A regional forest and fire service watches remote ground with long-range camera quadcopters, flown through goggles. Its workshops fit motors, boards, camera and battery, all bought under separate tenders. The frame must therefore take the common fitting patterns of any supplier, and spares from one delivery must fit the frames of another.

The service needs the bare frame of a 15-inch FPV quadcopter, 300 a year. Crews carry it in vehicle cases and land it on tarmac and mown ground, in dust and drizzle. After a crash, damage at one rotor must be put right with hand tools, without replacing the whole frame or removing the flight boards.

The maker is a mixed engineering shop that casts, forms, machines, moulds and prints metals, wood and rigid plastics, with the usual trade suppliers. It does not cut fibre laminates or print elastomers.

| Item | Target or limit |
|---|---|
| Propellers | four, 381 mm; 40 mm or more between discs |
| Thrust | 50 N at each motor, in any combination |
| Motors | up to 62 mm across; M4 on 25 and 30 mm circles; 12 mm shaft clip |
| Battery | 3.4 kg, up to 100 mm wide; presses with 120 N at full thrust |
| Frame mass | 730 g at most |
| Case, bare frame | 700 x 700 x 80 mm inside |
| Flight boards | 30.5 mm M3 square; up to 60 x 60 mm, 28 mm high |
| Video transmitter | 20 mm M2 or 30.5 mm M3 square |
| Camera | 19 mm wide, M2 side screws |
| Clear view | 100° wide at the horizon; straight ahead, 20° down to 45° up |
| Antennas | three 1/4-36 jacks; one T antenna with 4 mm sleeves |
| Touchdown | 0.8 m/s, up to 5° off level, no lasting bend |
| Storage | -10 to 60 °C |

# The design

**Where the rotors go**

The propellers fix the plan. I measure from the middle of the four motor axes, with y toward the nose. Discs of 381 mm with at least 40 mm between them need axes more than 421 mm apart. A square on a 680 mm diagonal gives 481 mm each way, but then only 100 mm stays free between the left and right discs. The propellers turn at about the level of the battery, which may be 100 mm wide, so the square loses.

I keep the 680 mm diagonal and spread the axes to 520 mm across and 438 mm fore and aft. Neighbouring discs clear each other by 438 - 381 = 57 mm, and a lane of 520 - 381 = 139 mm runs down the middle. The body goes in that lane.

The camera wants a long nose. With its pivot at y 285, the discs enter the level view 59° to each side. At the front arm roots, near y 182, they would enter at 35° and spoil the 100° view.

Folding arms would pack smaller, but the rigid frame comes to about 612 x 596 x 64 mm and fits the case as it is. Hinges would only add mass and play. Legs lose too: the case leaves 16 mm of height, too little for a useful leg. The frame lands on its belly, so the battery rides on top.

**Carrying 50 N from a motor to the body**

A one-piece cross would save joints, but one bent tip would scrap it and strip the craft. I use four separate arms, clamped between a long bottom plate and a short clamp plate.

The lever from motor to lobe edge is 205 mm at the front and 289 mm at the rear, so full thrust brings 10.2 and 14.5 N m. Full yaw loads one diagonal pair only, and twists the waist with 50 N x 0.26 m = 13 N m.

Carbon laminate would be lighter and stiffer, but we don't cut it. I take aluminium 7075-T6, since 6061 yields near 275 MPa and a hard landing asks for more. A solid 7 mm rear shaft would weigh about 30 x 270 x 7 mm x 2.81 mg/mm³ = 160 g, and two of them would eat 320 g of the 730.

So each arm is pocketed from below to a 0.8 mm skin, with 1.1 mm rims and a full-depth spine that widens with the moment: to 11 mm in the front arm and 16 mm in the rear. At the lobe edge the rear spine alone has a section modulus of 15.7 x 7² / 6 = 128 mm³, which gives 14,500 / 128 = 113 MPa. The front spine comes to 10,200 / 87 = 117 MPa. Holes and pocket corners will raise both.

Each root has an M4 screw on its lobe and an M3 screw that passes up into a standoff. It runs on to the centre line, where one M4 screw sits in half-round notches of both neighbours and keys them. In the rear root the lobe screw and the key are 71 mm apart along the arm, so the root's inner end presses on the bottom plate with about 50 x 297 / 71 = 210 N. The lobe screw holds against 210 + 50 = 260 N, which is light work for M4.

The motor pad keeps 2.5 mm under the screw heads. Four slots, 4.5 mm wide, cover both bolt circles. A guard reaches 47 mm beyond the axis, so it touches before a motor of 31 mm radius does.

**Making one body of thin plates**

The plates are 2.5 mm thick, pocketed like the arms to 0.8 mm, with bosses at the screws. Between the roots the two lower plates would otherwise twist separately in a yaw. Four 7 mm spacers on the board screws tie them there, and a 6 mm beam on each side of both plates runs from the front lobe's screw over the spacers to the rear root's standoff.

Ten standoffs carry the top plate and leave a 40 mm bay, open at the sides for the motor leads. Four stand on the clamp plate. Six are 49.5 mm long and stand on the bottom plate. All are 6 mm aluminium 6061-T6, tapped M3.

The seven top screws under the battery are countersunk flush. An M3 cone takes 1.7 of the 2.5 mm. The top plate has windows for the straps and a notch at the tail for the battery lead. Wide 16 mm bosses stand at the tail and rear-root posts, which bend the plate in a landing.

**Boards, camera and antennas**

The M3 x 50 board screws come up from below through threaded nuts in the clamp plate. That leaves 32.5 mm under the lock nuts for the boards. The rear of the bottom plate has the transmitter squares and two 32 mm posts for a bracket.

The camera sits between two 5 mm side plates, 46 mm apart and tied by a crossbar. Printed cheeks fill the width and are changed for another camera. The side plates stay under 14 mm high ahead of the lens. With the lens front 15 mm ahead of its pivot, the view runs from about 28° down, past the crossbar, to 62° up, past the top plate.

A skid plate doubles the nose from below. Its 2.5 mm keeps the root nuts, which stand 2 mm proud, just off flat ground.

A printed tail mount carries the three jacks and the T antenna behind the metal plates. PETG keeps its shape at 60 °C, where PLA softens. It is stiff, so two screws hold it down.

**Making and fitting 300 a year**

This volume pays for no dies or moulds. Plates and arms are routed from stress-relieved plate: holes first, then pockets and windows, and the outline last so that the piece stays held. The pockets therefore have 1.7 mm corners and all lie on one face. Standoffs are turned, and the cheeks and the tail mount are printed. The aluminium parts are anodised against the drizzle. Fasteners and spacers are bought.

Assembly runs upward:

1. Press the nuts into the bottom plate. Lay on the arms and spacers, then the clamp plate with its own nuts.
2. Fit the board screws from below, the root screws and the lock nuts.
3. Fit the short standoffs, the centre and tail standoffs and the video posts.
4. Fit the camera cage, the skid plate and the nose standoffs.
5. Slide on the tail mount, drive its two screws from below, then screw down the top plate.

Every machine screw gets threadlocker. To change an arm, the workshop draws three screws, unsolders three motor leads and slides the root out. The boards stay in. The rear centre screw lies under a web of the top plate and needs a short angled key.

**Check against the brief**

- Disc gap: met, 57 mm at the closest pair against 40.
- Thrust: to be tested. The spines calculate at 113 to 117 MPa against a yield of 503. I expect the rear motors to rise about 14 mm at full thrust, more than laminate would allow.
- Motor seats: met, with M4 slots from 25 to 30 mm, a 12.5 mm clip hole and 31 mm free round the axis.
- Board and transmitter squares: met, 30.5 mm M3 and 20 mm M2.
- Battery: width met, with 19 mm free on each side. The 120 N is to be tested.
- Mass: missed. I estimate 875 g, 20% over. This is the price of metal in this plan. The service must choose: accept the extra 145 g, or pay for plates and arms bought in ready-cut from carbon laminate, which would have to be designed afresh.
- Case: met, about 612 x 596 x 64 mm in 700 x 700 x 80.
- Board room: met, 32.5 mm high against 28, with 60 x 60 mm clear of the root screws.
- Camera and view: met with the camera level, 118° wide, 28° down and 62° up against 100°, 20° and 45°.
- Antennas: three seats and two 4.2 mm eyes are drawn. Printed holes shrink, so the fit must be tried, and the holes enlarged if tight.
- Touchdown: to be tested, with a thin margin. At 1 m/s I estimate 476 MPa in the top plate beside its posts. Rolled 5°, the frame lands on a guard first, and that arm's stress is still to be worked out. A harder landing can bend a plate or a motor pad.
- Storage: to be tested on the prints.
- Dust and drizzle: open. The bay doesn't shield the boards, so the service must be asked to coat them.
- Repair: to be tested on the first frames.
- Interchange of spares: not shown. Hole positions need tolerances and one gauge for all deliveries.

Three more weak spots are mine. Screw heads stand up to 2.4 mm proud under the tail and take its scraping. Metal tires, so the roots need a look after every crash. That isn't enough, since an arm that cracks in ordinary flying can drop the craft on someone: clamped arms must be cycled to 50 N to find their life, and if it is short the spines must grow, at a cost in mass. A hard tail strike can crack the PETG mount, which is then printed again. Heads and mount both call for a tail skid, which isn't in the model yet.

The model below still has its metal plates and arms as described, with none of these points settled. No frame goes out until the tail skid is drawn, the hole tolerances are set, the open sums and tests are done, the arms have been cycled and the service has answered on the mass and the coating.

design.py (build123d, millimetres) builds the pieces and their assembly, and ends with product, the parts list, where each made piece names the folder of its shop programs. Its other words: bodies: what moves as one, the first standing still; joins: how the copies of a body hold; joints: a tree, each at 0 in the pose drawn; holds_by: the pair that keeps a setting, or hand, or load; stops: copies that meet at the end of a range; order: each copy with the way it comes from, and how far; show: about six seconds of the product at work; comes_out: pulls right out; carries: the load of its use; yearly: how many are made in a year; spec: the ratings, loads, sizes and flows of such a product.

FILE: design.py
"""15-inch long-range FPV quadcopter frame, as the kit is sold: without motors, boards or battery.

The nose points to +y. The origin lies under the middle of the four motor axes.
"""
import math

from build123d import *


# ---------------------------------------------------------------- materials
SHEET = "aluminium 7075-T6"  # stress-relieved plate, so that the pocketed pieces stay flat
ALUMINIUM = "aluminium 6061-T6"
FILAMENT = "PETG"

# ---------------------------------------------------------------- layers
PLATE = 2.5
ARM = 7
BAY = 40
Z_BOTTOM = PLATE  # undersides: the skid plate lies on the floor
Z_ARM = Z_BOTTOM + PLATE
Z_CLAMP = Z_ARM + ARM
Z_BAY = Z_CLAMP + PLATE
Z_TOP = Z_BAY + BAY
UP, DOWN, RIGHT, LEFT = (0, 0, 1), (0, 0, -1), (1, 0, 0), (-1, 0, 0)

# ---------------------------------------------------------------- pockets in the undersides
FLOOR = 0.8
RIM = 1.1  # stays at full thickness along every edge
RIB = 1.2
BEAM = 6  # the wide ribs that carry the battery's post, a landing on nose or tail, and a yaw's twist through the waist
POCKET_CORNER = 1.7
SMALLEST_POCKET = 20  # mm2 that the cutter's centre can sweep
SMALL_BOSS = 6.5  # round the holes: heads, nuts and standoffs bear on full thickness
POST_BOSS = 9
WIDE_POST_BOSS = 16  # in the top plate, which the tail's and the rear roots' posts bend in a landing
BOLT_BOSS = 11
ROOT_NUT_BOSS = 14  # gives the M4 self-clinching nuts their maker's 6.9 from centre to edge

# ---------------------------------------------------------------- rotor axes
DIAGONAL = 680
MOTOR_X = 260
MOTOR_Y = math.sqrt((DIAGONAL / 2) ** 2 - MOTOR_X ** 2)
FRONT_SWEEP = 15
REAR_SWEEP = -47
MOTOR_CIRCLES = (25, 30)  # M4 patterns of 42 to 52 mm stators, across opposite holes
MOTOR_SLOT = 4.5
MOTOR_RELIEF = 12.5

# ---------------------------------------------------------------- holes
M2_CLEAR = 2.2
M3_CLEAR = 3.2
M4_CLEAR = 4.2
M3_PITCH = 0.5
SINK_HOLE = 3.4  # ISO 10642 M3: the cone takes two thirds of the plate
SINK = 6.75
M3_NUT_SEAT = 4.2  # for the self-clinching nuts
M4_NUT_SEAT = 5.4
NUT_SHANK = 0.9
PILOT = 2.3  # in the prints, for the 2.9 x 13 thread-forming screws
PILOT_DEPTH = 11


def pair(x, y):
    return [(x, y), (-x, y)]


def square(side, y):
    return pair(side / 2, y + side / 2) + pair(side / 2, y - side / 2)


# ---------------------------------------------------------------- standoffs and screws
STANDOFF_D = 6
STANDOFF_THREAD = 3
STANDOFF_CORE = 2.5
STANDOFF_TAPPED = 10  # the screws go in 5.5 to 8
STANDOFF_CHAMFER = 0.3
SHORT_STANDOFF = BAY
LONG_STANDOFF = Z_TOP - Z_ARM
POST = 32  # height of the two posts for a transmitter's bracket
NOSE_POSTS = pair(33, 292)
FRONT_POST = [(0, 236)]
FRONT_ROOT_POSTS = pair(34, 182)
REAR_ROOT_POSTS = pair(37.5, 46)
REAR_POST = [(0, -36)]
TAIL_POSTS = pair(26.5, -189)
ROOT_POSTS = FRONT_ROOT_POSTS + REAR_ROOT_POSTS
POSTS = NOSE_POSTS + FRONT_POST + ROOT_POSTS + REAR_POST + TAIL_POSTS
FRONT_BOLTS = pair(54, 147)
REAR_BOLTS = pair(48, -10)
FRONT_KEY = (0, 157.5)  # a screw on the centre line keys the two roots that meet there
REAR_KEY = (0, 42)
ROOT_BOLTS = FRONT_BOLTS + REAR_BOLTS + [FRONT_KEY, REAR_KEY]
ROOT_NUT_HEIGHT = 2
ROOT_GAP = 0.15  # from the centre line to each root

# ---------------------------------------------------------------- board patterns
BOARD = 30.5  # M3 square of flight controllers, speed controllers and video transmitters
STACK_Y = 99.5
STACK = square(BOARD, STACK_Y)
STACK_SCREW = 50
SPACER_D = 8  # the stack screws draw both lower plates onto spacers, which make one beam of them in the waist
STACK_NUT_HEIGHT = 1.5
LOCK_NUT = 4
STACK_NUT_Z = Z_BOTTOM + STACK_SCREW - LOCK_NUT
VIDEO_Y, SMALL_VIDEO_Y, RECEIVER_Y = -87, -99, -142.5
VIDEO_WIDE = (39, 47)  # squares for larger transmitters and their brackets
VIDEO_M3 = [spot for side in (BOARD, *VIDEO_WIDE) for spot in square(side, VIDEO_Y)] + square(BOARD, RECEIVER_Y)
VIDEO_POSTS = square(VIDEO_WIDE[1], VIDEO_Y)[2:]
VIDEO_M2 = square(20, SMALL_VIDEO_Y)  # 20 x 20 M2 square of small transmitters

# ---------------------------------------------------------------- outlines: (x, y, corner radius), the right half
TOP_EDGE = [(17, 313.5, 7), (20.5, 327, 1), (39, 321, 12), (46.5, 283, 1.5), (37, 271, 18), (34, 234, 200),
            (38, 197, 18), (46, 188, 3), (48, 170, 3), (36.5, 156, 10), (36, 112, 200), (38.5, 70, 12),
            (52.5, 53.5, 1.5), (47, 30.5, 1.5), (39.5, 21, 8), (37, -8, 100), (35, -36, 1.5), (32.5, -39.5, 2),
            (31.5, -145, 35), (42.5, -163, 1)]
TOP_TAIL = [(35.5, -200.5, 1), (29.5, -204, 1), (16, -194, 1)]
TOP_NOTCH = [(11, -171, 2), (0, -166.5, 4)]
TOP_WINDOWS = [  # from nose to tail; the battery straps pass through them
    [(2, 302, 3), (14.5, 291, 7), (19.5, 256.5, 2), (10, 247.5, 4), (2, 247.5, 2)],
    [(2.7, 230.5, 5), (17, 225, 5), (20.5, 206.5, 3), (9, 197, 5), (2.7, 200, 4)],
    [(26.5, 158, 5), (26.5, 77, 5), (2.7, 117.5, 4)],
    [(4.3, 51.5, 4), (30, 34.5, 2), (23.3, 20, 20), (21, -11.5, 3), (4.3, -26.5, 3.5)],
    [(19.7, -38, 3.5), (19.3, -91.5, 2), (11.5, -99.5, 3), (7, -96, 2), (7, -69.5, 1.5), (3.2, -66, 2), (3.2, -57.5, 5)],
    [(21.5, -98.5, 5.5), (21.5, -160, 5.5), (3, -143.5, 5), (3, -113, 5)]]
TOP_WEB = [[(24, 169.5, 4.5), (0, 127, 4.5)], [(0, 108, 4.5), (24, 65, 4.5)]]  # the two triangles on the centre line

FRONT_LOBE = [(59.5, 180.5, 2), (68, 140, 1)]
WAIST = [(37, 123, 20), (37, 68.5, 40)]  # takes the 13 N m of twist between front and rear arms in a full yaw
REAR_LOBE = [(65.5, 34, 1), (60.5, -21, 1)]
FORK = [(49.5, -27.5, 1), (27, -2.5, 8), (24, 14, 8), (13, 21.5, 8)]
BROW = [(28, 188.5, 3), (50.5, 187.5, 3)]
CLAMP_EDGE = [(21, 179, 4), *BROW, *FRONT_LOBE, *WAIST, *REAR_LOBE, *FORK]

NOSE_EDGE = [(0, 339.5, 8), (7.5, 335.5, 4), (15.5, 335.5, 3), (19.5, 339.5, 3), (37.5, 332, 19), (40, 302, 50),
             (45, 286, 2)]
BOTTOM_EDGE = [*NOSE_EDGE, (33, 274, 12), (30, 240, 60), (32, 198, 6), *FRONT_LOBE, *WAIST, *REAR_LOBE,
               (39, -34.5, 4), (31, -92, 60), (31, -135, 30), (41.5, -157.5, 2), (35, -197, 4), (26.5, -209, 3),
               (14.5, -216.5, 3), (7.5, -216.5, 3), (4, -219, 2)]
BOTTOM_WINDOWS = [  # from nose to tail; the plate is closed under the arm roots
    [(6.7, 303, 2), (3, 307, 2), (3, 314, 1.8), (17, 305, 5), (19.5, 285, 20), (18.5, 265, 2.5), (12, 265, 2.5),
     (6.7, 277, 6)],
    [(3, 201, 2), (3, 218, 2), (7.5, 222, 2), (7.5, 229, 3), (17, 229, 4), (18.5, 205, 2), (13, 201, 3)],
    [(3, 20, 2), (13, 20, 8), (22.5, 14, 4), (22.5, -12.5, 2), (3, -4.5, 2)],
    [(3, -9, 2), (22.5, -19, 2), (20.5, -36, 3), (12, -39, 3), (3, -28, 3)],
    [(3, -52.5, 2), (16.5, -45.5, 2), (19.5, -53.5, 2), (11, -60, 2), (10.7, -84, 3), (3, -84, 3)],
    [(2.2, -115, 3.2), (8.8, -115, 3.2), (8.8, -129, 3.2), (2.2, -129, 3.2)],
    [(3.5, -140, 2.5), (11.3, -140, 5), (11.3, -163, 2), (19, -170, 2), (16.5, -178, 2), (3.5, -170, 2)],
    [(3.5, -175.5, 2), (19, -184, 2), (18, -203, 3), (3.5, -208, 3)]]
SKID_EDGE = [*NOSE_EDGE, (36, 277, 2), (20.5, 277, 3), (20.5, 300, 8)]  # closes the tips of the nose windows

# Ribs of the right half, each a run of points: they join the screws and keep the floors' spans short
CORE_RIBS = [[FRONT_KEY, FRONT_BOLTS[0], FRONT_ROOT_POSTS[0], FRONT_KEY, STACK[0], STACK[1]],
             [STACK[3], STACK[2], REAR_KEY, FRONT_KEY],
             [(0, 21), REAR_KEY, REAR_ROOT_POSTS[0], REAR_BOLTS[0], (24, 14), REAR_ROOT_POSTS[0]]]
CORE_BEAMS = [[FRONT_BOLTS[0], STACK[0], STACK[2], REAR_ROOT_POSTS[0]]]  # from root to root, over the spacers
NOSE_RIB = [(19, 292), (42, 292)]
NOSE_BEAM = [(0, 224), (0, 247)]  # at both ends of the front post, which bends the plates when the nose lands first
SKID_RIBS = [NOSE_RIB, [(0, 304.5), (36, 324)], [(0, 301), (0, 338)]]
BOTTOM_RIBS = [NOSE_RIB, [(10, 310), (36, 324)], [FRONT_KEY, (0, 338)], [FRONT_ROOT_POSTS[0], (18, 204)],
               [FRONT_POST[0], (30, 250)], [REAR_BOLTS[0], (22, -20)], [(8, -116), VIDEO_M2[2], VIDEO_POSTS[0], (31, -110.5)],
               [(8, -127), (31, -127)], [(19, -184), (35, -194)]]
BOTTOM_BEAMS = [NOSE_BEAM, [(0, 20), (0, -84)], [(0, -6.5), (21, -15)], [(0, -43), (19, -41), REAR_BOLTS[0]]]
TOP_RIBS = [[(0, 170), (0, 247)], [(12, 198), FRONT_ROOT_POSTS[0], (47, 175)], [(14, 286), NOSE_POSTS[0], (21, 326)],
            [(22, 91), (22.5, 77), REAR_ROOT_POSTS[0], (48, 35)], [(0, 65), REAR_POST[0]], [(19, -155), TAIL_POSTS[0], (29.5, -203)]]
TOP_BEAMS = [NOSE_BEAM, [(0, -15), (0, -70)], [(30, -36), REAR_POST[0], (8, -46)], [(32, -70), (31.5, -135), TAIL_POSTS[0]]]

# Motor pad and guard, along and across the arm from the motor axis; the guard leans toward +y.
PAD = [(-23, 11.5, 10), (-17, 17.5, 2), (-7.5, 19.5, 1), (-4, 15.5, 3), (3.5, 15.5, 3), (7.5, 19.5, 1), (41, 11.5, 1),
       (47, -1.5, 1), (22.5, -6.5, 3), (17, -16.5, 1), (7.5, -19.5, 1), (3.5, -15.5, 3), (-4, -15.5, 3),
       (-7.5, -19.5, 1), (-17, -17.5, 2), (-23, -11.5, 10)]
GUARD_WINDOW = [(21.5, 1, 1.8), (36.5, 1.7, 1.8), (34, 7.7, 2), (19, 10.7, 1.8)]
# Shafts and roots in the frame's coordinates, from the pad's one side round to its other.
# Each root runs on, under the whole lobe, to meet its fellow on the centre line
FRONT_ROOT = [(152, 177, 1500), (78.5, 149.5, 3), (76.5, 145, 1), (46, 128.5, 4), (28, 143, 10), (ROOT_GAP, 146, 1),
              (ROOT_GAP, 169, 1), (21, 173, 6), *BROW, (61, 181, 6), (146, 200, 1500)]
REAR_ROOT = [(64.5, -27, 10), FORK[0], FORK[1], (25, 18, 10), (ROOT_GAP, 36, 1), (ROOT_GAP, 52, 1), (47.5, 53.5, 6),
             (185, -117.5, 2000)]
# The arms' undersides keep a spine that widens with the bending moment, and ribs to the root screws
PAD_BACK = -18  # along the arm from the motor axis: a cross wall parts the pad's pocket from the shaft's
PAD_FLOOR = 2.5  # under the motor screws' heads
PAD_SPINE = (28, 4)  # reach, width: it runs on between those heads into the guard, which strikes the ground in a landing
RELIEF_BOSS = 15.5  # takes the spine round the relief, clear of M4 washers on the smaller circle
SPINE_TIP = 3.5
FRONT_SPINE = ((56, 156), 11)  # where it is widest, and how wide
REAR_SPINE = ((57, -4), 16)
SPINE_HEEL = 3  # its width at the key screw
FRONT_ARM_RIBS = [[(54.5, 133.5), FRONT_BOLTS[0], FRONT_SPINE[0], (59, 181.5)], [FRONT_SPINE[0], FRONT_ROOT_POSTS[0]]]
REAR_ARM_RIBS = [[(41, -17.5), REAR_BOLTS[0], REAR_SPINE[0], (78, 15)], [REAR_SPINE[0], REAR_ROOT_POSTS[0], (36, 51.5)]]
ARM_RIB = 2.5

# ---------------------------------------------------------------- camera cage
CAMERA = 19.3  # between the cheeks, for 19 x 19 cameras; their two M2 side screws draw the cheeks shut and hold the tilt
CAGE = 46  # between the side plates
SIDE_PLATE = 5
CAMERA_AXIS = (285, 24)
CROSSBAR_AXIS = (327.5, 5.5)
SIDE_PLATE_BACK, SIDE_PLATE_FRONT = 279, 332.5
SIDE_PLATE_HEIGHT = 30
SIDE_PLATE_EDGE = [(SIDE_PLATE_FRONT, 0, 1), (SIDE_PLATE_FRONT, 10, 4.5), (320, 13.5, 8), (313, 13.5, 4), (308, 4, 3),
                   (291, 4, 8), (291, SIDE_PLATE_HEIGHT, 5.5), (SIDE_PLATE_BACK, SIDE_PLATE_HEIGHT, 5.5),
                   (SIDE_PLATE_BACK, 0, 1)]  # y, height
CAGE_SCREWS_Y = (CAMERA_AXIS[0], 318)  # two screws from below draw each side plate down on the bottom plate
CAGE_SCREWS = [spot for y in CAGE_SCREWS_Y for spot in pair((CAGE + SIDE_PLATE) / 2, y)]
CAGE_TAPPED = 8.5
CAGE_DRILLED = 11
CHEEK_D = 9  # the cheeks are printed inserts, changed for other cameras by one screw each
CHEEK_REACH = (CAGE - CAMERA) / 2
CHEEK_SEAT = 7
CHEEK_SPIGOT = (CHEEK_SEAT - 0.2, 3)  # diameter, length: with the screw beside it, it keeps the cheek from turning
CHEEK_SCREW = 9  # under the camera's axis
CHEEK_BORE = 4.4  # lets the head of the camera's own M2 x 5 screw down to the floor
CHEEK_FLOOR = 2
CHEEK_LEAD = 0.4
CHEEK_SCREW_AXIS = (CAMERA_AXIS[0], CAMERA_AXIS[1] - CHEEK_SCREW)

# ---------------------------------------------------------------- tail mount; heights over the bottom plate
TAIL_STEP = LONG_STANDOFF  # the top plate lies on it
TAIL_GAP = 0.3
TAIL_WALL = 2
TAIL_FOOT = 2
TAIL_FRONT = -183
TAIL_BLANK = 60  # the cube that the facets are cut from
# Facets of the right half, each through three points that run anticlockwise seen from outside
FLANK = [(30.3, -224, 0), (38.7, TAIL_FRONT, 0), (38.7, TAIL_FRONT, 25)]
JAW = [(20, -212.5, 0), (33, -200, 0), (30.3, -224, 25)]
BLOCK_FACETS = [FLANK, JAW,
                [(0, -228.5, 25), (30, -225.5, 25), (0, -230, 43)],  # back
                [(30.3, -225, 25), (30.3, -223.5, 42), (24.5, -227.5, 40)],  # its corner
                [(0, -212, 0), (30, -209, 0), (0, -228.5, 25)]]  # undercut
PANEL_FACETS = [FLANK, JAW,
                [(0, -230, 28), (16, -230, 28), (0, -231, 44)],  # the raised panel down the middle of the back
                [(16, -230, 28), (18.5, -226.5, 28), (11, -231, 44)],  # its bevel
                [(0, -214.5, 0), (16, -214.5, 0), (0, -230, 28)]]  # its undercut
PANEL_WIDTH = (20, 14)  # outside, inside
TAIL_PORT = [(0, TAIL_FOOT), (3, TAIL_FOOT), (3, 4), (0, 7)]  # x, height: lets the T antenna's lead in
CREST = (-212.5, 56.5)  # y and height where the antenna faces begin
CREST_FACET = [(11, *CREST), (34, -206, 52), (16, -194.5, 52)]
TAIL_NOTCH = [(0, -211.5), (10.8, -211.5), (16, -194), (17.5, TAIL_FRONT), (0, TAIL_FRONT)]
TAIL_OPENING = [(0, -211), (18, -208), (20, -204), (20, TAIL_FRONT), (0, TAIL_FRONT)]  # in the foot
SLEEVE_BORE = STANDOFF_D + 0.3  # the sleeves pass a knock on to the standoffs
SLEEVE_WALL = 1.8
SLEEVE_WEB = (10, 3)  # to the flank: long, thick
TAIL_SCREWS = pair(25, -201)  # a stiff print can't cling to the standoffs as TPU does, so it is screwed down
TAIL_BOSS = (6.5, PILOT_DEPTH + 1.5)  # diameter, height
SLOPE = 38
SPLAY = 11  # of the two outer antennas
ROOF = 5
BOSS = (21.5, 21.5, 3)  # the raised middle seat: wide, long, high
ANTENNA_X = 20.5
ANTENNA_DOWN = 11
ANTENNA_MOUTH = 9.6
SMA = (6.7, 2.5)  # hole and wall for an SMA bulkhead jack, 1/4-36 x 11
SMA_FLANGE = 12  # the flat inside that the jack's flange bears on
SMA_NUT = (8.25, 1.5)  # across flats, deep: traps the 8 mm nut, so that the jack is screwed in from inside
LEG_END = -251
LEG_PLAN = [(25.5, -207), (15.8, -207), (10, LEG_END), (16.3, LEG_END)]
LEG_SIDE = [(-206, 0, 0), (LEG_END, 0, 0), (LEG_END, 7.5, 0.5), (-243, 7.5, 0.5), (-242.5, 12, 1.5), (-235, 12.5, 4),
            (-224.5, 24, 0), (-222, 24, 0)]
EYE = (-238.5, 8.3)  # y, height
EYE_D = 4.2  # for the 4 mm sleeves of a T antenna: its thin tips drop through the slits, and it is slid home sideways
EYE_SLIT = 1.8
SHELF = (30, 16, 2)  # wide, long, thick


def both_sides(half):
    """A right half and its mirror image, as one ring of corners."""
    return half + [(-x, y, r) for x, y, r in reversed(half) if x]


def outline(corners):
    """The face inside a ring of corners, each rounded to its own radius."""
    with BuildSketch() as shape:
        with BuildLine():
            Polyline([corner[:2] for corner in corners], close=True)
        make_face()
        for x, y, radius in corners:
            if radius:
                fillet(shape.vertices().sort_by_distance((x, y, 0))[0], radius)
    return shape.sketch


def left_and_right(windows):
    return [outline([(side * x, y, r) for x, y, r in window]) for window in windows for side in (1, -1)]


def on_arm(point, motor_y, sweep):
    """A point of the frame, along and across a right arm from its motor axis."""
    spot = Vector(point[0] - MOTOR_X, point[1] - motor_y).rotate(Axis.Z, -sweep)
    return (spot.X, spot.Y, *point[2:])


def grown(wire, distance):
    return Face(wire.offset_2d(distance))


def ribs(runs, width=RIB):
    """A bar from each point of a run to the next."""
    return [grown(Wire([Edge.make_line(a, b)]), width / 2) for run in runs for a, b in zip(run, run[1:])]


def mirrored(runs):
    return runs + [[(-x, y) for x, y in run] for run in runs if any(x for x, _ in run)]


def bosses(spots, d):
    return [Face(Wire.make_circle(d / 2, Plane((x, y, 0)))) for x, y in spots]


def pocket_wall(path, bay):
    """The wall that a cutter leaves when its centre runs round one boundary of a bay."""
    edges = [edge for edge in path.order_edges() if edge.length > 0.02]
    first = edges[0]
    outward = Vector(0, 0, -1 if bay.is_inside(first @ 0.5 + (first % 0.5).cross(Vector(0, 0, 0.01))) else 1)
    runs = [[edge @ t + (edge % t).cross(outward) * POCKET_CORNER for t in (0, 0.5, 1)] for edge in edges]
    wall = []
    for edge, (start, middle, end), (following, _, _) in zip(edges, runs, runs[1:] + runs[:1]):
        corner = (end - following).length > 0.02
        end = end if corner else following
        wall.append(Edge.make_three_point_arc(start, middle, end) if edge.geom_type == GeomType.CIRCLE else Edge.make_line(start, end))
        if corner:
            wall.append(Edge.make_tangent_arc(end, edge % 1, following))
    return Wire(wall)


def pockets(face, solid=()):
    """All of a face but its rims and the solid shapes, with round corners."""
    with BuildSketch() as room:  # for the cutter's centre
        add(grown(face.outer_wire(), -RIM - POCKET_CORNER))
        add([grown(window, RIM + POCKET_CORNER) for window in face.inner_wires()]
            + [grown(shape.outer_wire(), POCKET_CORNER) for shape in solid], mode=Mode.SUBTRACT)
    with BuildSketch() as cut:
        add([Face(pocket_wall(bay.outer_wire(), bay), [pocket_wall(island, bay) for island in bay.inner_wires()])
             for bay in room.faces() if bay.area > SMALLEST_POCKET])
    return cut.sketch


def arm(pad, window, root, screws, spine, wide, root_ribs):
    """A right arm. screws: the bolt on the lobe, the post's screw and the key."""
    bolt, post, key = screws
    with BuildPart() as part:
        with BuildSketch() as plan:
            add(outline(pad + root))
            add(outline(window), mode=Mode.SUBTRACT)
        extrude(amount=ARM)
        head, shaft = (split(plan.sketch, Plane.YZ.offset(PAD_BACK), keep, Mode.PRIVATE).face() for keep in (Keep.TOP, Keep.BOTTOM))
        pad_spine = ribs([[(PAD_BACK, 0), (PAD_SPINE[0], 0)]], PAD_SPINE[1]) + bosses([(0, 0)], RELIEF_BOSS)
        extrude(pockets(head, pad_spine), ARM - PAD_FLOOR, dir=UP, mode=Mode.SUBTRACT)
        stations = [(PAD_BACK, 0, SPINE_TIP), (*spine, wide), (*key, SPINE_HEEL)]
        flanks = [[(x, y + side * width / 2, 1) for x, y, width in stations] for side in (1, -1)]
        solid = [outline(flanks[0] + flanks[1][::-1]).face(), *ribs(root_ribs, ARM_RIB),
                 *bosses([bolt], BOLT_BOSS), *bosses([post, key], POST_BOSS)]
        extrude(pockets(shaft, solid), ARM - FLOOR, dir=UP, mode=Mode.SUBTRACT)
        with BuildSketch():
            Circle(MOTOR_RELIEF / 2)
            inner, outer = MOTOR_CIRCLES
            with PolarLocations((inner + outer) / 4, 4, start_angle=45):
                SlotCenterToCenter((outer - inner) / 2, MOTOR_SLOT)
        extrude(amount=ARM, mode=Mode.SUBTRACT)
        with Locations(bolt, key):
            Hole(M4_CLEAR / 2)
        with Locations(post):
            Hole(M3_CLEAR / 2)
    return part.part


def make_front_arm():
    root, screws, (spine,), *root_ribs = ([on_arm(p, MOTOR_Y, FRONT_SWEEP) for p in run] for run in (
        FRONT_ROOT, (FRONT_BOLTS[0], FRONT_ROOT_POSTS[0], FRONT_KEY), FRONT_SPINE[:1], *FRONT_ARM_RIBS))
    return arm(PAD, GUARD_WINDOW, root, screws, spine, FRONT_SPINE[1], root_ribs)


def make_rear_arm():
    pad, window = ([(x, -y, r) for x, y, r in ring] for ring in (PAD, GUARD_WINDOW))
    root, screws, (spine,), *root_ribs = ([on_arm(p, -MOTOR_Y, REAR_SWEEP) for p in run] for run in (
        REAR_ROOT[::-1], (REAR_BOLTS[0], REAR_ROOT_POSTS[0], REAR_KEY), REAR_SPINE[:1], *REAR_ARM_RIBS))
    return arm(pad, window, root, screws, spine, REAR_SPINE[1], root_ribs)


def make_left_front_arm():
    return mirror(make_front_arm(), about=Plane.XZ)


def make_left_rear_arm():
    return mirror(make_rear_arm(), about=Plane.XZ)


def make_top_plate():
    with BuildPart() as plate:
        with BuildSketch() as plan:
            add(outline(both_sides(TOP_EDGE + TOP_TAIL + TOP_NOTCH)))
            add(left_and_right(TOP_WINDOWS), mode=Mode.SUBTRACT)
            add([outline(both_sides(window)) for window in TOP_WEB], mode=Mode.SUBTRACT)
        extrude(amount=PLATE)
        with Locations(NOSE_POSTS + FRONT_POST):
            Hole(M3_CLEAR / 2)
        with Locations(Plane.XY.offset(PLATE)), Locations(ROOT_POSTS + REAR_POST + TAIL_POSTS):
            CounterSinkHole(SINK_HOLE / 2, SINK / 2, counter_sink_angle=90)  # flush, under the battery
        solid = (bosses(POSTS, POST_BOSS) + bosses(REAR_ROOT_POSTS + TAIL_POSTS, WIDE_POST_BOSS) + ribs(mirrored(TOP_RIBS))
                 + ribs(mirrored(TOP_BEAMS), BEAM))
        extrude(pockets(plan.face(), solid), PLATE - FLOOR, dir=UP, mode=Mode.SUBTRACT)
    return plate.part


def make_clamp_plate():
    with BuildPart() as plate:
        plan = outline(both_sides(CLAMP_EDGE))
        extrude(plan, PLATE, dir=UP)
        with Locations(ROOT_BOLTS):
            Hole(M4_CLEAR / 2)
        with Locations(ROOT_POSTS):
            Hole(M3_CLEAR / 2)
        with Locations(STACK):
            Hole(M3_NUT_SEAT / 2)
        solid = (bosses(ROOT_BOLTS, BOLT_BOSS) + bosses(ROOT_POSTS + STACK, POST_BOSS)
                 + ribs(mirrored(CORE_RIBS)) + ribs(mirrored(CORE_BEAMS), BEAM))
        extrude(pockets(plan.face(), solid), PLATE - FLOOR, dir=UP, mode=Mode.SUBTRACT)
    return plate.part


def make_bottom_plate():
    small_holes = CAGE_SCREWS + VIDEO_M3 + TAIL_SCREWS
    with BuildPart() as plate:
        with BuildSketch() as plan:
            add(outline(both_sides(BOTTOM_EDGE)))
            add(left_and_right(BOTTOM_WINDOWS), mode=Mode.SUBTRACT)
        extrude(amount=PLATE)
        with Locations(ROOT_BOLTS):
            Hole(M4_NUT_SEAT / 2)
        with Locations(POSTS + STACK + small_holes):
            Hole(M3_CLEAR / 2)
        with Locations(VIDEO_M2):
            Hole(M2_CLEAR / 2)
        solid = (bosses(ROOT_BOLTS, ROOT_NUT_BOSS) + bosses(POSTS + STACK, POST_BOSS) + bosses(small_holes + VIDEO_M2, SMALL_BOSS)
                 + ribs(mirrored(CORE_RIBS + BOTTOM_RIBS)) + ribs(mirrored(CORE_BEAMS + BOTTOM_BEAMS), BEAM))
        extrude(pockets(plan.face(), solid), PLATE - FLOOR, dir=UP, mode=Mode.SUBTRACT)
    return plate.part


def make_skid_plate():
    """Doubles the nose from below; built with its countersunk face up."""
    with BuildPart() as plate:
        plan = outline(both_sides(SKID_EDGE))
        extrude(plan, PLATE, dir=UP)
        with Locations(Plane.XY.offset(PLATE)), Locations(NOSE_POSTS + CAGE_SCREWS):
            CounterSinkHole(SINK_HOLE / 2, SINK / 2, counter_sink_angle=90)
        solid = bosses(NOSE_POSTS + CAGE_SCREWS, POST_BOSS) + ribs(mirrored(SKID_RIBS))
        extrude(pockets(plan.face(), solid), PLATE - FLOOR, dir=UP, mode=Mode.SUBTRACT)
    return plate.part


def make_camera_plate():
    with BuildPart() as plate:
        extrude(outline(SIDE_PLATE_EDGE), SIDE_PLATE, dir=UP)
        with Locations(CROSSBAR_AXIS, CHEEK_SCREW_AXIS):
            Hole(M3_CLEAR / 2)
        with Locations(CAMERA_AXIS):
            Hole(CHEEK_SEAT / 2)
        for d, depth in ((STANDOFF_CORE, CAGE_DRILLED), (STANDOFF_THREAD, CAGE_TAPPED)):
            with BuildSketch(Plane.XZ), Locations([(y, SIDE_PLATE / 2) for y in CAGE_SCREWS_Y]):
                Circle(d / 2)
            extrude(amount=-depth, mode=Mode.SUBTRACT)
    return plate.part


def make_camera_cheek():
    """Stands on the face that meets the camera."""
    with BuildPart() as cheek:
        with BuildSketch(), Locations((0, CHEEK_SCREW / 2)):
            SlotCenterToCenter(CHEEK_SCREW, CHEEK_D, rotation=90)
        extrude(amount=CHEEK_REACH)
        with BuildSketch(Plane.XY.offset(CHEEK_REACH)):
            Circle(CHEEK_SPIGOT[0] / 2)
        extrude(amount=CHEEK_SPIGOT[1])
        rims = cheek.edges().group_by(Axis.Z)
        chamfer(rims[0] + rims[-1], CHEEK_LEAD)
        length = CHEEK_REACH + CHEEK_SPIGOT[1]
        with Locations((0, 0, length)):
            CounterBoreHole(M2_CLEAR / 2, CHEEK_BORE / 2, length - CHEEK_FLOOR)
        with Locations((0, CHEEK_SCREW, CHEEK_REACH)):
            Hole(PILOT / 2, PILOT_DEPTH)
    return cheek.part


def standoff(length):
    with BuildPart() as post:
        with BuildSketch():
            Circle(STANDOFF_D / 2)
        extrude(amount=length)
        Hole(STANDOFF_CORE / 2)
        for end in (Plane.XY.offset(length), Plane(origin=(0, 0, 0), z_dir=(0, 0, -1))):
            with BuildSketch(end):
                Circle(STANDOFF_THREAD / 2)
            extrude(amount=-STANDOFF_TAPPED, mode=Mode.SUBTRACT)
        rims = post.edges().filter_by(GeomType.CIRCLE).group_by(Axis.Z)
        chamfer(rims[0] + rims[-1], STANDOFF_CHAMFER)
    return post.part


def make_short_standoff():
    return standoff(SHORT_STANDOFF)


def make_long_standoff():
    return standoff(LONG_STANDOFF)


def make_video_post():
    return standoff(POST)


def make_crossbar():
    return standoff(CAGE)


def antenna_face(side):
    """The sloping face of the tail mount: the middle one (side 0), the right (1) or the left (-1)."""
    return Plane(Location((side * BOSS[0] / 2, *CREST)) * Rot(SLOPE, 0, 0) * Rot(0, side * SPLAY, 0))


def tail_block(facets, low, high, width=TAIL_BLANK, hollow=False):
    """A right half between two heights, cut to its facets; hollow gives the room inside it."""
    with BuildPart() as block:
        with BuildSketch(Plane.XY.offset(low)), Locations((0, TAIL_FRONT)):
            Rectangle(width, TAIL_BLANK, align=(Align.MIN, Align.MAX))
        extrude(amount=high - low)
        for a, b, c in facets:
            outward = (Vector(b) - Vector(a)).cross(Vector(c) - Vector(a))
            split(bisect_by=Plane(a, z_dir=outward).offset(-TAIL_WALL * hollow), keep=Keep.BOTTOM)
        for side in (0, 1) if hollow else (1,):  # inside, each seat has its own flat
            split(bisect_by=antenna_face(side).offset(-ROOF * hollow), keep=Keep.BOTTOM)
    return block.part


def tail_bracket():
    """The right one of two legs with a slit eye for a T antenna, and the right half of the shelf between their ends."""
    with BuildPart() as bracket:
        with BuildSketch(Plane.YZ):
            add(outline(LEG_SIDE))
            with Locations(EYE):
                Circle(EYE_D / 2, mode=Mode.SUBTRACT)
                Rectangle(EYE_SLIT, 2 * EYE_D, align=(Align.CENTER, Align.MIN), mode=Mode.SUBTRACT)
        extrude(amount=TAIL_BLANK)
        with BuildSketch():
            Polygon(LEG_PLAN, align=None)
        extrude(amount=TAIL_BLANK, dir=UP, mode=Mode.INTERSECT)
        with BuildSketch(), Locations((0, LEG_END)):
            Rectangle(SHELF[0] / 2, SHELF[1], align=Align.MIN)
        extrude(amount=SHELF[2])
    return bracket.part


def make_tail_mount():
    ceiling = TAIL_STEP - TAIL_WALL
    prong = [(x, y - TAIL_GAP) for x, y, _ in TOP_TAIL]
    with BuildPart() as mount:
        add(tail_block(BLOCK_FACETS, 0, TAIL_STEP))
        add(tail_block(BLOCK_FACETS + [CREST_FACET], TAIL_STEP, TAIL_BLANK))
        add(tail_block(PANEL_FACETS, 0, ceiling, PANEL_WIDTH[0]))
        add(tail_bracket())
        add(tail_block(BLOCK_FACETS, TAIL_FOOT, ceiling, hollow=True), mode=Mode.SUBTRACT)
        add(tail_block(PANEL_FACETS, TAIL_FOOT, ceiling, PANEL_WIDTH[1], hollow=True), mode=Mode.SUBTRACT)
        with BuildSketch():
            Polygon(TAIL_OPENING, align=None)
        extrude(amount=TAIL_FOOT, dir=UP, mode=Mode.SUBTRACT)
        with BuildSketch(Plane.XZ.offset(-TAIL_POSTS[0][1])):
            Polygon(TAIL_PORT, align=None)
        extrude(amount=TAIL_POSTS[0][1] - EYE[0], dir=(0, -1, 0), mode=Mode.SUBTRACT)
        with BuildSketch(), Locations(TAIL_POSTS[0]):  # sleeve for the standoff and its web
            Circle(SLEEVE_BORE / 2 + SLEEVE_WALL)
            Rectangle(*SLEEVE_WEB, align=(Align.MIN, Align.CENTER))
        extrude(amount=TAIL_STEP)
        with BuildSketch(), Locations(TAIL_SCREWS[0]):  # boss for the screw and its rib to the sleeve
            Circle(TAIL_BOSS[0] / 2)
            Rectangle(TAIL_WALL, TAIL_POSTS[0][1] - TAIL_SCREWS[0][1], align=(Align.CENTER, Align.MIN))
        extrude(amount=TAIL_BOSS[1])
        with BuildSketch(Plane.XY.offset(TAIL_STEP)):  # the top plate's tail lies in this step
            Polygon(*prong, (prong[-1][0], TAIL_FRONT), (TAIL_BLANK, TAIL_FRONT), (TAIL_BLANK, prong[-1][1]), align=None)
        extrude(amount=TAIL_BLANK, dir=UP, mode=Mode.SUBTRACT)
        with BuildSketch(Plane.XY.offset(TAIL_STEP / 2)):  # the way up for the battery lead
            Polygon(TAIL_NOTCH, align=None)
        extrude(amount=TAIL_BLANK, dir=UP, mode=Mode.SUBTRACT)
        with Locations(inverted(TAIL_POSTS[:1], 0)):
            CounterSinkHole(SLEEVE_BORE / 2, SLEEVE_BORE / 2 + 0.6, counter_sink_angle=90)
        with Locations(inverted(TAIL_SCREWS[:1], 0)):
            Hole(PILOT / 2, PILOT_DEPTH)
        mirror(about=Plane.YZ)
        with BuildSketch(antenna_face(0).offset(BOSS[2])), Locations((0, -BOSS[1] / 2)):
            RectangleRounded(BOSS[0] - 0.2, BOSS[1], 2)
        extrude(amount=-BOSS[2] - 1)
        chamfer(mount.faces().sort_by(Axis(antenna_face(0).location))[-1].edges(), 0.6)
        for side in (-1, 0, 1):
            spot, seat = (side * (ANTENNA_X - BOSS[0] / 2), -ANTENNA_DOWN), ROOF - SMA[1]
            with Locations(antenna_face(side).offset(BOSS[2])), Locations(spot):
                CounterBoreHole(SMA[0] / 2, ANTENNA_MOUTH / 2, BOSS[2] + seat - SMA_NUT[1], depth=BOSS[2] + ROOF + 1)
            with BuildSketch(antenna_face(side).offset(-seat)), Locations(spot):
                RegularPolygon(SMA_NUT[0] / 2, 6, major_radius=False)
            extrude(amount=SMA_NUT[1], mode=Mode.SUBTRACT)
            with BuildSketch(antenna_face(side).offset(-ROOF)), Locations(spot):
                Circle(SMA_FLANGE / 2)
            extrude(amount=-ROOF, mode=Mode.SUBTRACT)
    return mount.part


# ---------------------------------------------------------------- bought parts
def screw(head, d, length, socket, depth):
    """head: its outline (r, z) from the shank outward and up to the top face."""
    top = head[-1][1]
    with BuildPart() as part:
        with BuildSketch(Plane.XZ):
            with BuildLine():
                Polyline((0, top), (0, -length), (0.38 * d, -length), (d / 2, 0.12 * d - length), *head[:-1])
                if head[-2][0] - head[-1][0] > d / 4:
                    RadiusArc(head[-2], head[-1], -d)
                else:
                    Line(head[-2], head[-1])
                Line(head[-1], (0, top))
            make_face()
        revolve(axis=Axis.Z)
        with BuildSketch(Plane.XY.offset(top)):
            RegularPolygon(socket / 2, 6, major_radius=False)
        extrude(amount=-depth, mode=Mode.SUBTRACT)
    return part.part


def make_root_screw():
    return screw([(2, 0), (3.5, 0), (3.5, 3.6), (3.15, 4)], 4, 14, 3, 2.2)


def button_screw(length):
    return screw([(1.5, 0), (2.85, 0), (2.85, 0.25), (1.25, 1.65)], 3, length, 2, 1)


def make_stack_screw():
    return button_screw(STACK_SCREW)


def make_button_screw():
    return button_screw(8)


def make_crossbar_screw():
    return button_screw(12)


def make_long_button_screw():
    return button_screw(20)


def sunk_screw(length):
    return screw([(1.5, -1.86), (3.36, 0), (3.3, 0)], 3, length, 2, 1.1)


def make_sunk_screw():
    return sunk_screw(8)


def make_skid_screw():
    return sunk_screw(12)


def make_tapping_screw():
    with BuildPart() as part:
        with BuildSketch(Plane.XZ):
            Polygon((0, -13), (0.3, -13), (1.45, -10.7), (1.45, 0), (2.75, 0), (2.75, 1.4), (1.8, 2.4), (0, 2.4), align=None)
        revolve(axis=Axis.Z)
        with BuildSketch(Plane.XY.offset(2.4)):
            Rectangle(3, 0.7)
            Rectangle(0.7, 3)
        extrude(amount=-1.5, mode=Mode.SUBTRACT)
    return part.part


def make_spacer():
    with BuildPart() as spacer:
        Cylinder(SPACER_D / 2, ARM, align=(Align.CENTER, Align.CENTER, Align.MIN))
        Hole(M3_CLEAR / 2)
    return spacer.part


def press_nut(d, seat, body, height):
    with BuildPart() as nut:
        Cylinder(body / 2, height, align=(Align.CENTER, Align.CENTER, Align.MIN))
        Cylinder(seat / 2, NUT_SHANK, align=(Align.CENTER, Align.CENTER, Align.MAX))
        Hole(d / 2)
    return nut.part


def make_root_nut():
    return press_nut(4, M4_NUT_SEAT, 7.9, ROOT_NUT_HEIGHT)


def make_stack_nut():
    return press_nut(3, M3_NUT_SEAT, 6.3, STACK_NUT_HEIGHT)


def make_lock_nut():
    """Its nylon insert keeps it where it is set."""
    with BuildPart() as nut:
        with BuildSketch():
            RegularPolygon(2.75, 6, major_radius=False)
        extrude(amount=2.4)
        with BuildSketch(Plane.XY.offset(2.4)):
            Circle(2.6)
        extrude(amount=LOCK_NUT - 2.4)
        fillet(nut.edges().sort_by(Axis.Z)[-1], 0.6)
        Hole(1.5)
    return nut.part


def upright(spots, z):
    return [Location((x, y, z)) for x, y in spots]


def inverted(spots, z):
    return [Location((x, y, z), (180, 0, 0)) for x, y in spots]


def across(side, x, spot):
    """At a spot of the camera cage, with z pointing outward on that side."""
    return Location((side * x, spot[0], Z_ARM + spot[1]), (0, side * 90, 0))

if __name__ == "__main__":
    camera_plate, cheek, tapping_screw = make_camera_plate(), make_camera_cheek(), make_tapping_screw()
    short_standoff, long_standoff, video_post = make_short_standoff(), make_long_standoff(), make_video_post()
    root_screw, stack_screw, spacer = make_root_screw(), make_stack_screw(), make_spacer()
    button, long_button, crossbar_screw = make_button_screw(), make_long_button_screw(), make_crossbar_screw()
    sunk, skid_screw = make_sunk_screw(), make_skid_screw()
    root_nut, stack_nut, lock_nut = make_root_nut(), make_stack_nut(), make_lock_nut()
    outside = CAGE / 2 + SIDE_PLATE
    assembly = Compound(children=[
        Location((0, 0, Z_BOTTOM)) * make_bottom_plate(),  # Bottom plate-1
        Location((0, 0, Z_CLAMP)) * make_clamp_plate(),  # Clamp plate-1
        Location((0, 0, Z_TOP)) * make_top_plate(),  # Top plate-1
        Location((0, 0, Z_BOTTOM), (0, 180, 0)) * make_skid_plate(),  # Skid plate-1
        Location((MOTOR_X, MOTOR_Y, Z_ARM), (0, 0, FRONT_SWEEP)) * make_front_arm(),  # Front arm-1
        Location((MOTOR_X, -MOTOR_Y, Z_ARM), (0, 0, REAR_SWEEP)) * make_rear_arm(),  # Rear arm-1
        Location((-MOTOR_X, MOTOR_Y, Z_ARM), (0, 0, 180 - FRONT_SWEEP)) * make_left_front_arm(),  # Left front arm-1
        Location((-MOTOR_X, -MOTOR_Y, Z_ARM), (0, 0, 180 - REAR_SWEEP)) * make_left_rear_arm(),  # Left rear arm-1
        *[Location(Plane.YZ.offset(x)) * Pos(0, Z_ARM) * camera_plate for x in (CAGE / 2, -outside)],  # Camera plate
        *[across(side, CAMERA / 2, CAMERA_AXIS) * Rot(0, 0, -side * 90) * cheek for side in (1, -1)],  # Camera cheek
        across(1, -CAGE / 2, CROSSBAR_AXIS) * make_crossbar(),  # Crossbar-1
        Location((0, 0, Z_ARM)) * make_tail_mount(),  # Tail mount-1
        *[place * short_standoff for place in upright(ROOT_POSTS, Z_BAY)],  # Short standoff
        *[place * long_standoff for place in upright(NOSE_POSTS + FRONT_POST + REAR_POST + TAIL_POSTS, Z_ARM)],  # Long standoff
        *[place * video_post for place in upright(VIDEO_POSTS, Z_ARM)],  # Video post
        *[place * root_screw for place in upright(ROOT_BOLTS, Z_BAY)],  # Root screw
        *[place * root_nut for place in inverted(ROOT_BOLTS, Z_BOTTOM)],  # Root nut
        *[place * long_button for place in inverted(ROOT_POSTS, Z_BOTTOM)],  # Long button screw
        *[place * button for place in inverted(FRONT_POST + REAR_POST + TAIL_POSTS + VIDEO_POSTS, Z_BOTTOM)],  # Button screw
        *[place * button for place in upright(NOSE_POSTS + FRONT_POST, Z_TOP + PLATE)],  # Button screw
        *[across(side, outside, CROSSBAR_AXIS) * crossbar_screw for side in (1, -1)],  # Crossbar screw
        *[across(side, outside, CHEEK_SCREW_AXIS) * tapping_screw for side in (1, -1)],  # Tapping screw
        *[place * tapping_screw for place in inverted(TAIL_SCREWS, Z_BOTTOM)],  # Tapping screw
        *[place * sunk for place in upright(ROOT_POSTS + REAR_POST + TAIL_POSTS, Z_TOP + PLATE)],  # Sunk screw
        *[place * skid_screw for place in inverted(NOSE_POSTS + CAGE_SCREWS, 0)],  # Skid screw
        *[place * stack_screw for place in inverted(STACK, Z_BOTTOM)],  # Stack screw
        *[place * spacer for place in upright(STACK, Z_ARM)],  # Spacer
        *[place * stack_nut for place in upright(STACK, Z_BAY)],  # Stack nut
        *[place * lock_nut for place in upright(STACK, STACK_NUT_Z)],  # Lock nut
    ])


def copies(name, first, last):
    return [f"{name}-{k}" for k in range(first, last + 1)]


def routed(folder):
    return {"folder": folder, "material": SHEET, "finish": "#3c3c3c anodised"}


def printed(folder):
    return {"folder": folder, "material": FILAMENT, "finish": "#222222 plastic"}


def tapped(start, end):
    return {"male": False, "d": STANDOFF_THREAD, "pitch": M3_PITCH, "from": start, "to": end}


def turned(folder, length):
    threads = [tapped([0, 0, 0], [0, 0, STANDOFF_TAPPED]), tapped([0, 0, length], [0, 0, length - STANDOFF_TAPPED])]
    return {"folder": folder, "material": ALUMINIUM, "finish": "black anodised", "threads": threads}


def stainless(name):
    return {"bought": name, "material": "stainless steel 304", "finish": "stainless steel"}


def clinch_nut(d):
    """The hardened stainless kind, PEM SP, which clinches in sheet to 90 HRB."""
    return {"bought": f"CLINCH M{d}", "finish": "stainless steel"}


THRUST = 50  # N at each motor
BATTERY = 120  # N: eight cells of 22 Ah, 3.4 kg, in a craft of 5.8 kg at full thrust
NUT_RUN = (STACK_NUT_Z - Z_BAY - STACK_NUT_HEIGHT) / M3_PITCH * 360
NUT_OFF = (LOCK_NUT + 0.5) / M3_PITCH * 360  # the front nuts come off under the windows
NUT_RISE = (Z_TOP - STACK_NUT_Z - LOCK_NUT) / M3_PITCH * 360  # the rear ones meet the top plate's web

# Motors, propellers, boards, camera and battery are the builder's: the kit has no drives, cables or supply.
product = {
    "name": "15-inch FPV quadcopter frame",
    "yearly": 300,
    "pieces": {
        "Bottom plate": routed("bottom_plate"),
        "Clamp plate": routed("clamp_plate"),
        "Top plate": routed("top_plate"),
        "Skid plate": routed("skid_plate"),
        "Front arm": routed("front_arm"),
        "Rear arm": routed("rear_arm"),
        "Left front arm": routed("left_front_arm"),
        "Left rear arm": routed("left_rear_arm"),
        "Camera plate": {**routed("camera_plate"),
                         "threads": [tapped([y, 0, SIDE_PLATE / 2], [y, CAGE_TAPPED, SIDE_PLATE / 2]) for y in CAGE_SCREWS_Y]},
        "Camera cheek": printed("camera_cheek"),
        "Tail mount": printed("tail_mount"),
        "Crossbar": turned("crossbar", CAGE),
        "Short standoff": turned("short_standoff", SHORT_STANDOFF),
        "Long standoff": turned("long_standoff", LONG_STANDOFF),
        "Video post": turned("video_post", POST),
        "Root screw": stainless("ISO4762 M4x14"),
        "Root nut": clinch_nut(4),
        "Long button screw": stainless("ISO7380 M3x20"),
        "Button screw": stainless("ISO7380 M3x8"),
        "Crossbar screw": stainless("ISO7380 M3x12"),
        "Tapping screw": stainless("TAPPING 2.9x13"),
        "Sunk screw": stainless("ISO10642 M3x8"),
        "Skid screw": stainless("ISO10642 M3x12"),
        "Spacer": {"bought": f"plain spacer sleeve for M3, {SPACER_D} x {ARM}", "material": ALUMINIUM, "finish": "black anodised"},
        "Stack screw": {**stainless(f"button head stack screw M3 x {STACK_SCREW}, fully threaded"), "grams": 2.4,
                        "threads": [{"male": True, "d": 3, "pitch": M3_PITCH, "from": [0, 0, 0], "to": [0, 0, -STACK_SCREW]}]},
        "Stack nut": clinch_nut(3),
        "Lock nut": stainless("ISO10511 M3"),
    },
    "bodies": {"frame": [], **{f"nut {k}": [f"Lock nut-{k}"] for k in range(1, 5)}},
    # The frame has no driven axis. All that is set by hand is the four lock nuts, which run down to clamp the boards.
    "joints": [{"name": f"stack nut {k}", "type": "screw", "on": "frame", "moves": f"nut {k}", "at": [x, y, STACK_NUT_Z],
                "axis": UP, "pitch": M3_PITCH, "range": [-NUT_RUN, NUT_OFF if k < 3 else NUT_RISE], "comes_out": k < 3,
                "holds_by": [f"Lock nut-{k}", f"Stack screw-{k}"]} for k, (x, y) in enumerate(STACK, 1)],
    "stops": [*[{"joint": f"stack nut {k}", "at": -NUT_RUN, "between": [f"Lock nut-{k}", f"Stack nut-{k}"]} for k in range(1, 5)],
              *[{"joint": f"stack nut {k}", "at": NUT_RISE, "between": [f"Lock nut-{k}", "Top plate-1"]} for k in (3, 4)]],
    "show": [{"move": {f"stack nut {k}": to for k in range(1, 5)}, "seconds": 3} for to in (-0.7 * NUT_RUN, 0)],
    "carries": [{"on": ["Top plate-1"], "newtons": BATTERY}],
    "joins": [
        *[[nut, "Bottom plate-1", "press"] for nut in copies("Root nut", 1, 6)],
        *[[nut, "Clamp plate-1", "press"] for nut in copies("Stack nut", 1, 4)],
    ],
    "order": [
        {"put": ["Bottom plate-1"]},
        {"put": copies("Root nut", 1, 6), "from": DOWN, "travel": 10},
        {"put": ["Front arm-1", "Rear arm-1"], "from": UP, "travel": 20},
        {"put": ["Left front arm-1", "Left rear arm-1"], "from": UP, "travel": 20},
        {"put": copies("Spacer", 1, 4), "from": UP, "travel": 20},
        {"group": "clamp", "steps": [
            {"put": ["Clamp plate-1"]},
            {"put": copies("Stack nut", 1, 4), "from": UP, "travel": 10}]},
        {"put": ["@clamp"], "from": UP, "travel": 20},
        {"put": copies("Stack screw", 1, 4), "from": DOWN, "travel": 55},
        {"put": copies("Root screw", 1, 6), "from": UP, "travel": 20},
        {"put": copies("Lock nut", 1, 4), "from": UP, "travel": 10},
        {"put": copies("Short standoff", 1, 4), "from": UP, "travel": 20},
        {"put": copies("Long button screw", 1, 4), "from": DOWN, "travel": 25},
        {"put": copies("Long standoff", 3, 6) + copies("Video post", 1, 2), "from": UP, "travel": 20},
        {"put": copies("Button screw", 1, 6), "from": DOWN, "travel": 15},
        {"group": "cage", "steps": [
            {"put": ["Camera plate-1"]},
            {"put": ["Camera cheek-1", "Crossbar-1"], "from": LEFT, "travel": 10},
            {"put": ["Crossbar screw-1", "Tapping screw-1"], "from": RIGHT, "travel": 15},
            {"group": "left side", "steps": [
                {"put": ["Camera plate-2"]},
                {"put": ["Camera cheek-2"], "from": RIGHT, "travel": 10},
                {"put": ["Tapping screw-2"], "from": LEFT, "travel": 15}]},
            {"put": ["@left side"], "from": LEFT, "travel": 10},
            {"put": ["Crossbar screw-2"], "from": LEFT, "travel": 15}]},
        {"put": ["@cage"], "from": UP, "travel": 20},
        {"put": ["Skid plate-1"], "from": DOWN, "travel": 10},
        {"put": copies("Skid screw", 3, 6), "from": DOWN, "travel": 15},
        {"put": copies("Long standoff", 1, 2), "from": UP, "travel": 55},
        {"put": copies("Skid screw", 1, 2), "from": DOWN, "travel": 15},
        {"put": ["Tail mount-1"], "from": UP, "travel": 55},
        {"put": copies("Tapping screw", 3, 4), "from": DOWN, "travel": 15},
        {"put": ["Top plate-1"], "from": UP, "travel": 20},
        {"put": copies("Button screw", 7, 9) + copies("Sunk screw", 1, 7), "from": UP, "travel": 15},
    ],
    "spec": {
        "grams": 730,
        "mates": [["Clamp plate-1", f"holes {BOARD}"], ["Bottom plate-1", f"holes {BOARD}"], ["Bottom plate-1", "holes 20"]],
        "loads": [{"on": f"{name}-1", "newtons": THRUST, "way": UP, "at": [x, y, Z_CLAMP]}
                  for name, (x, y) in zip(("Front arm", "Left front arm", "Rear arm", "Left rear arm"),
                                          pair(MOTOR_X, MOTOR_Y) + pair(MOTOR_X, -MOTOR_Y))]},
}
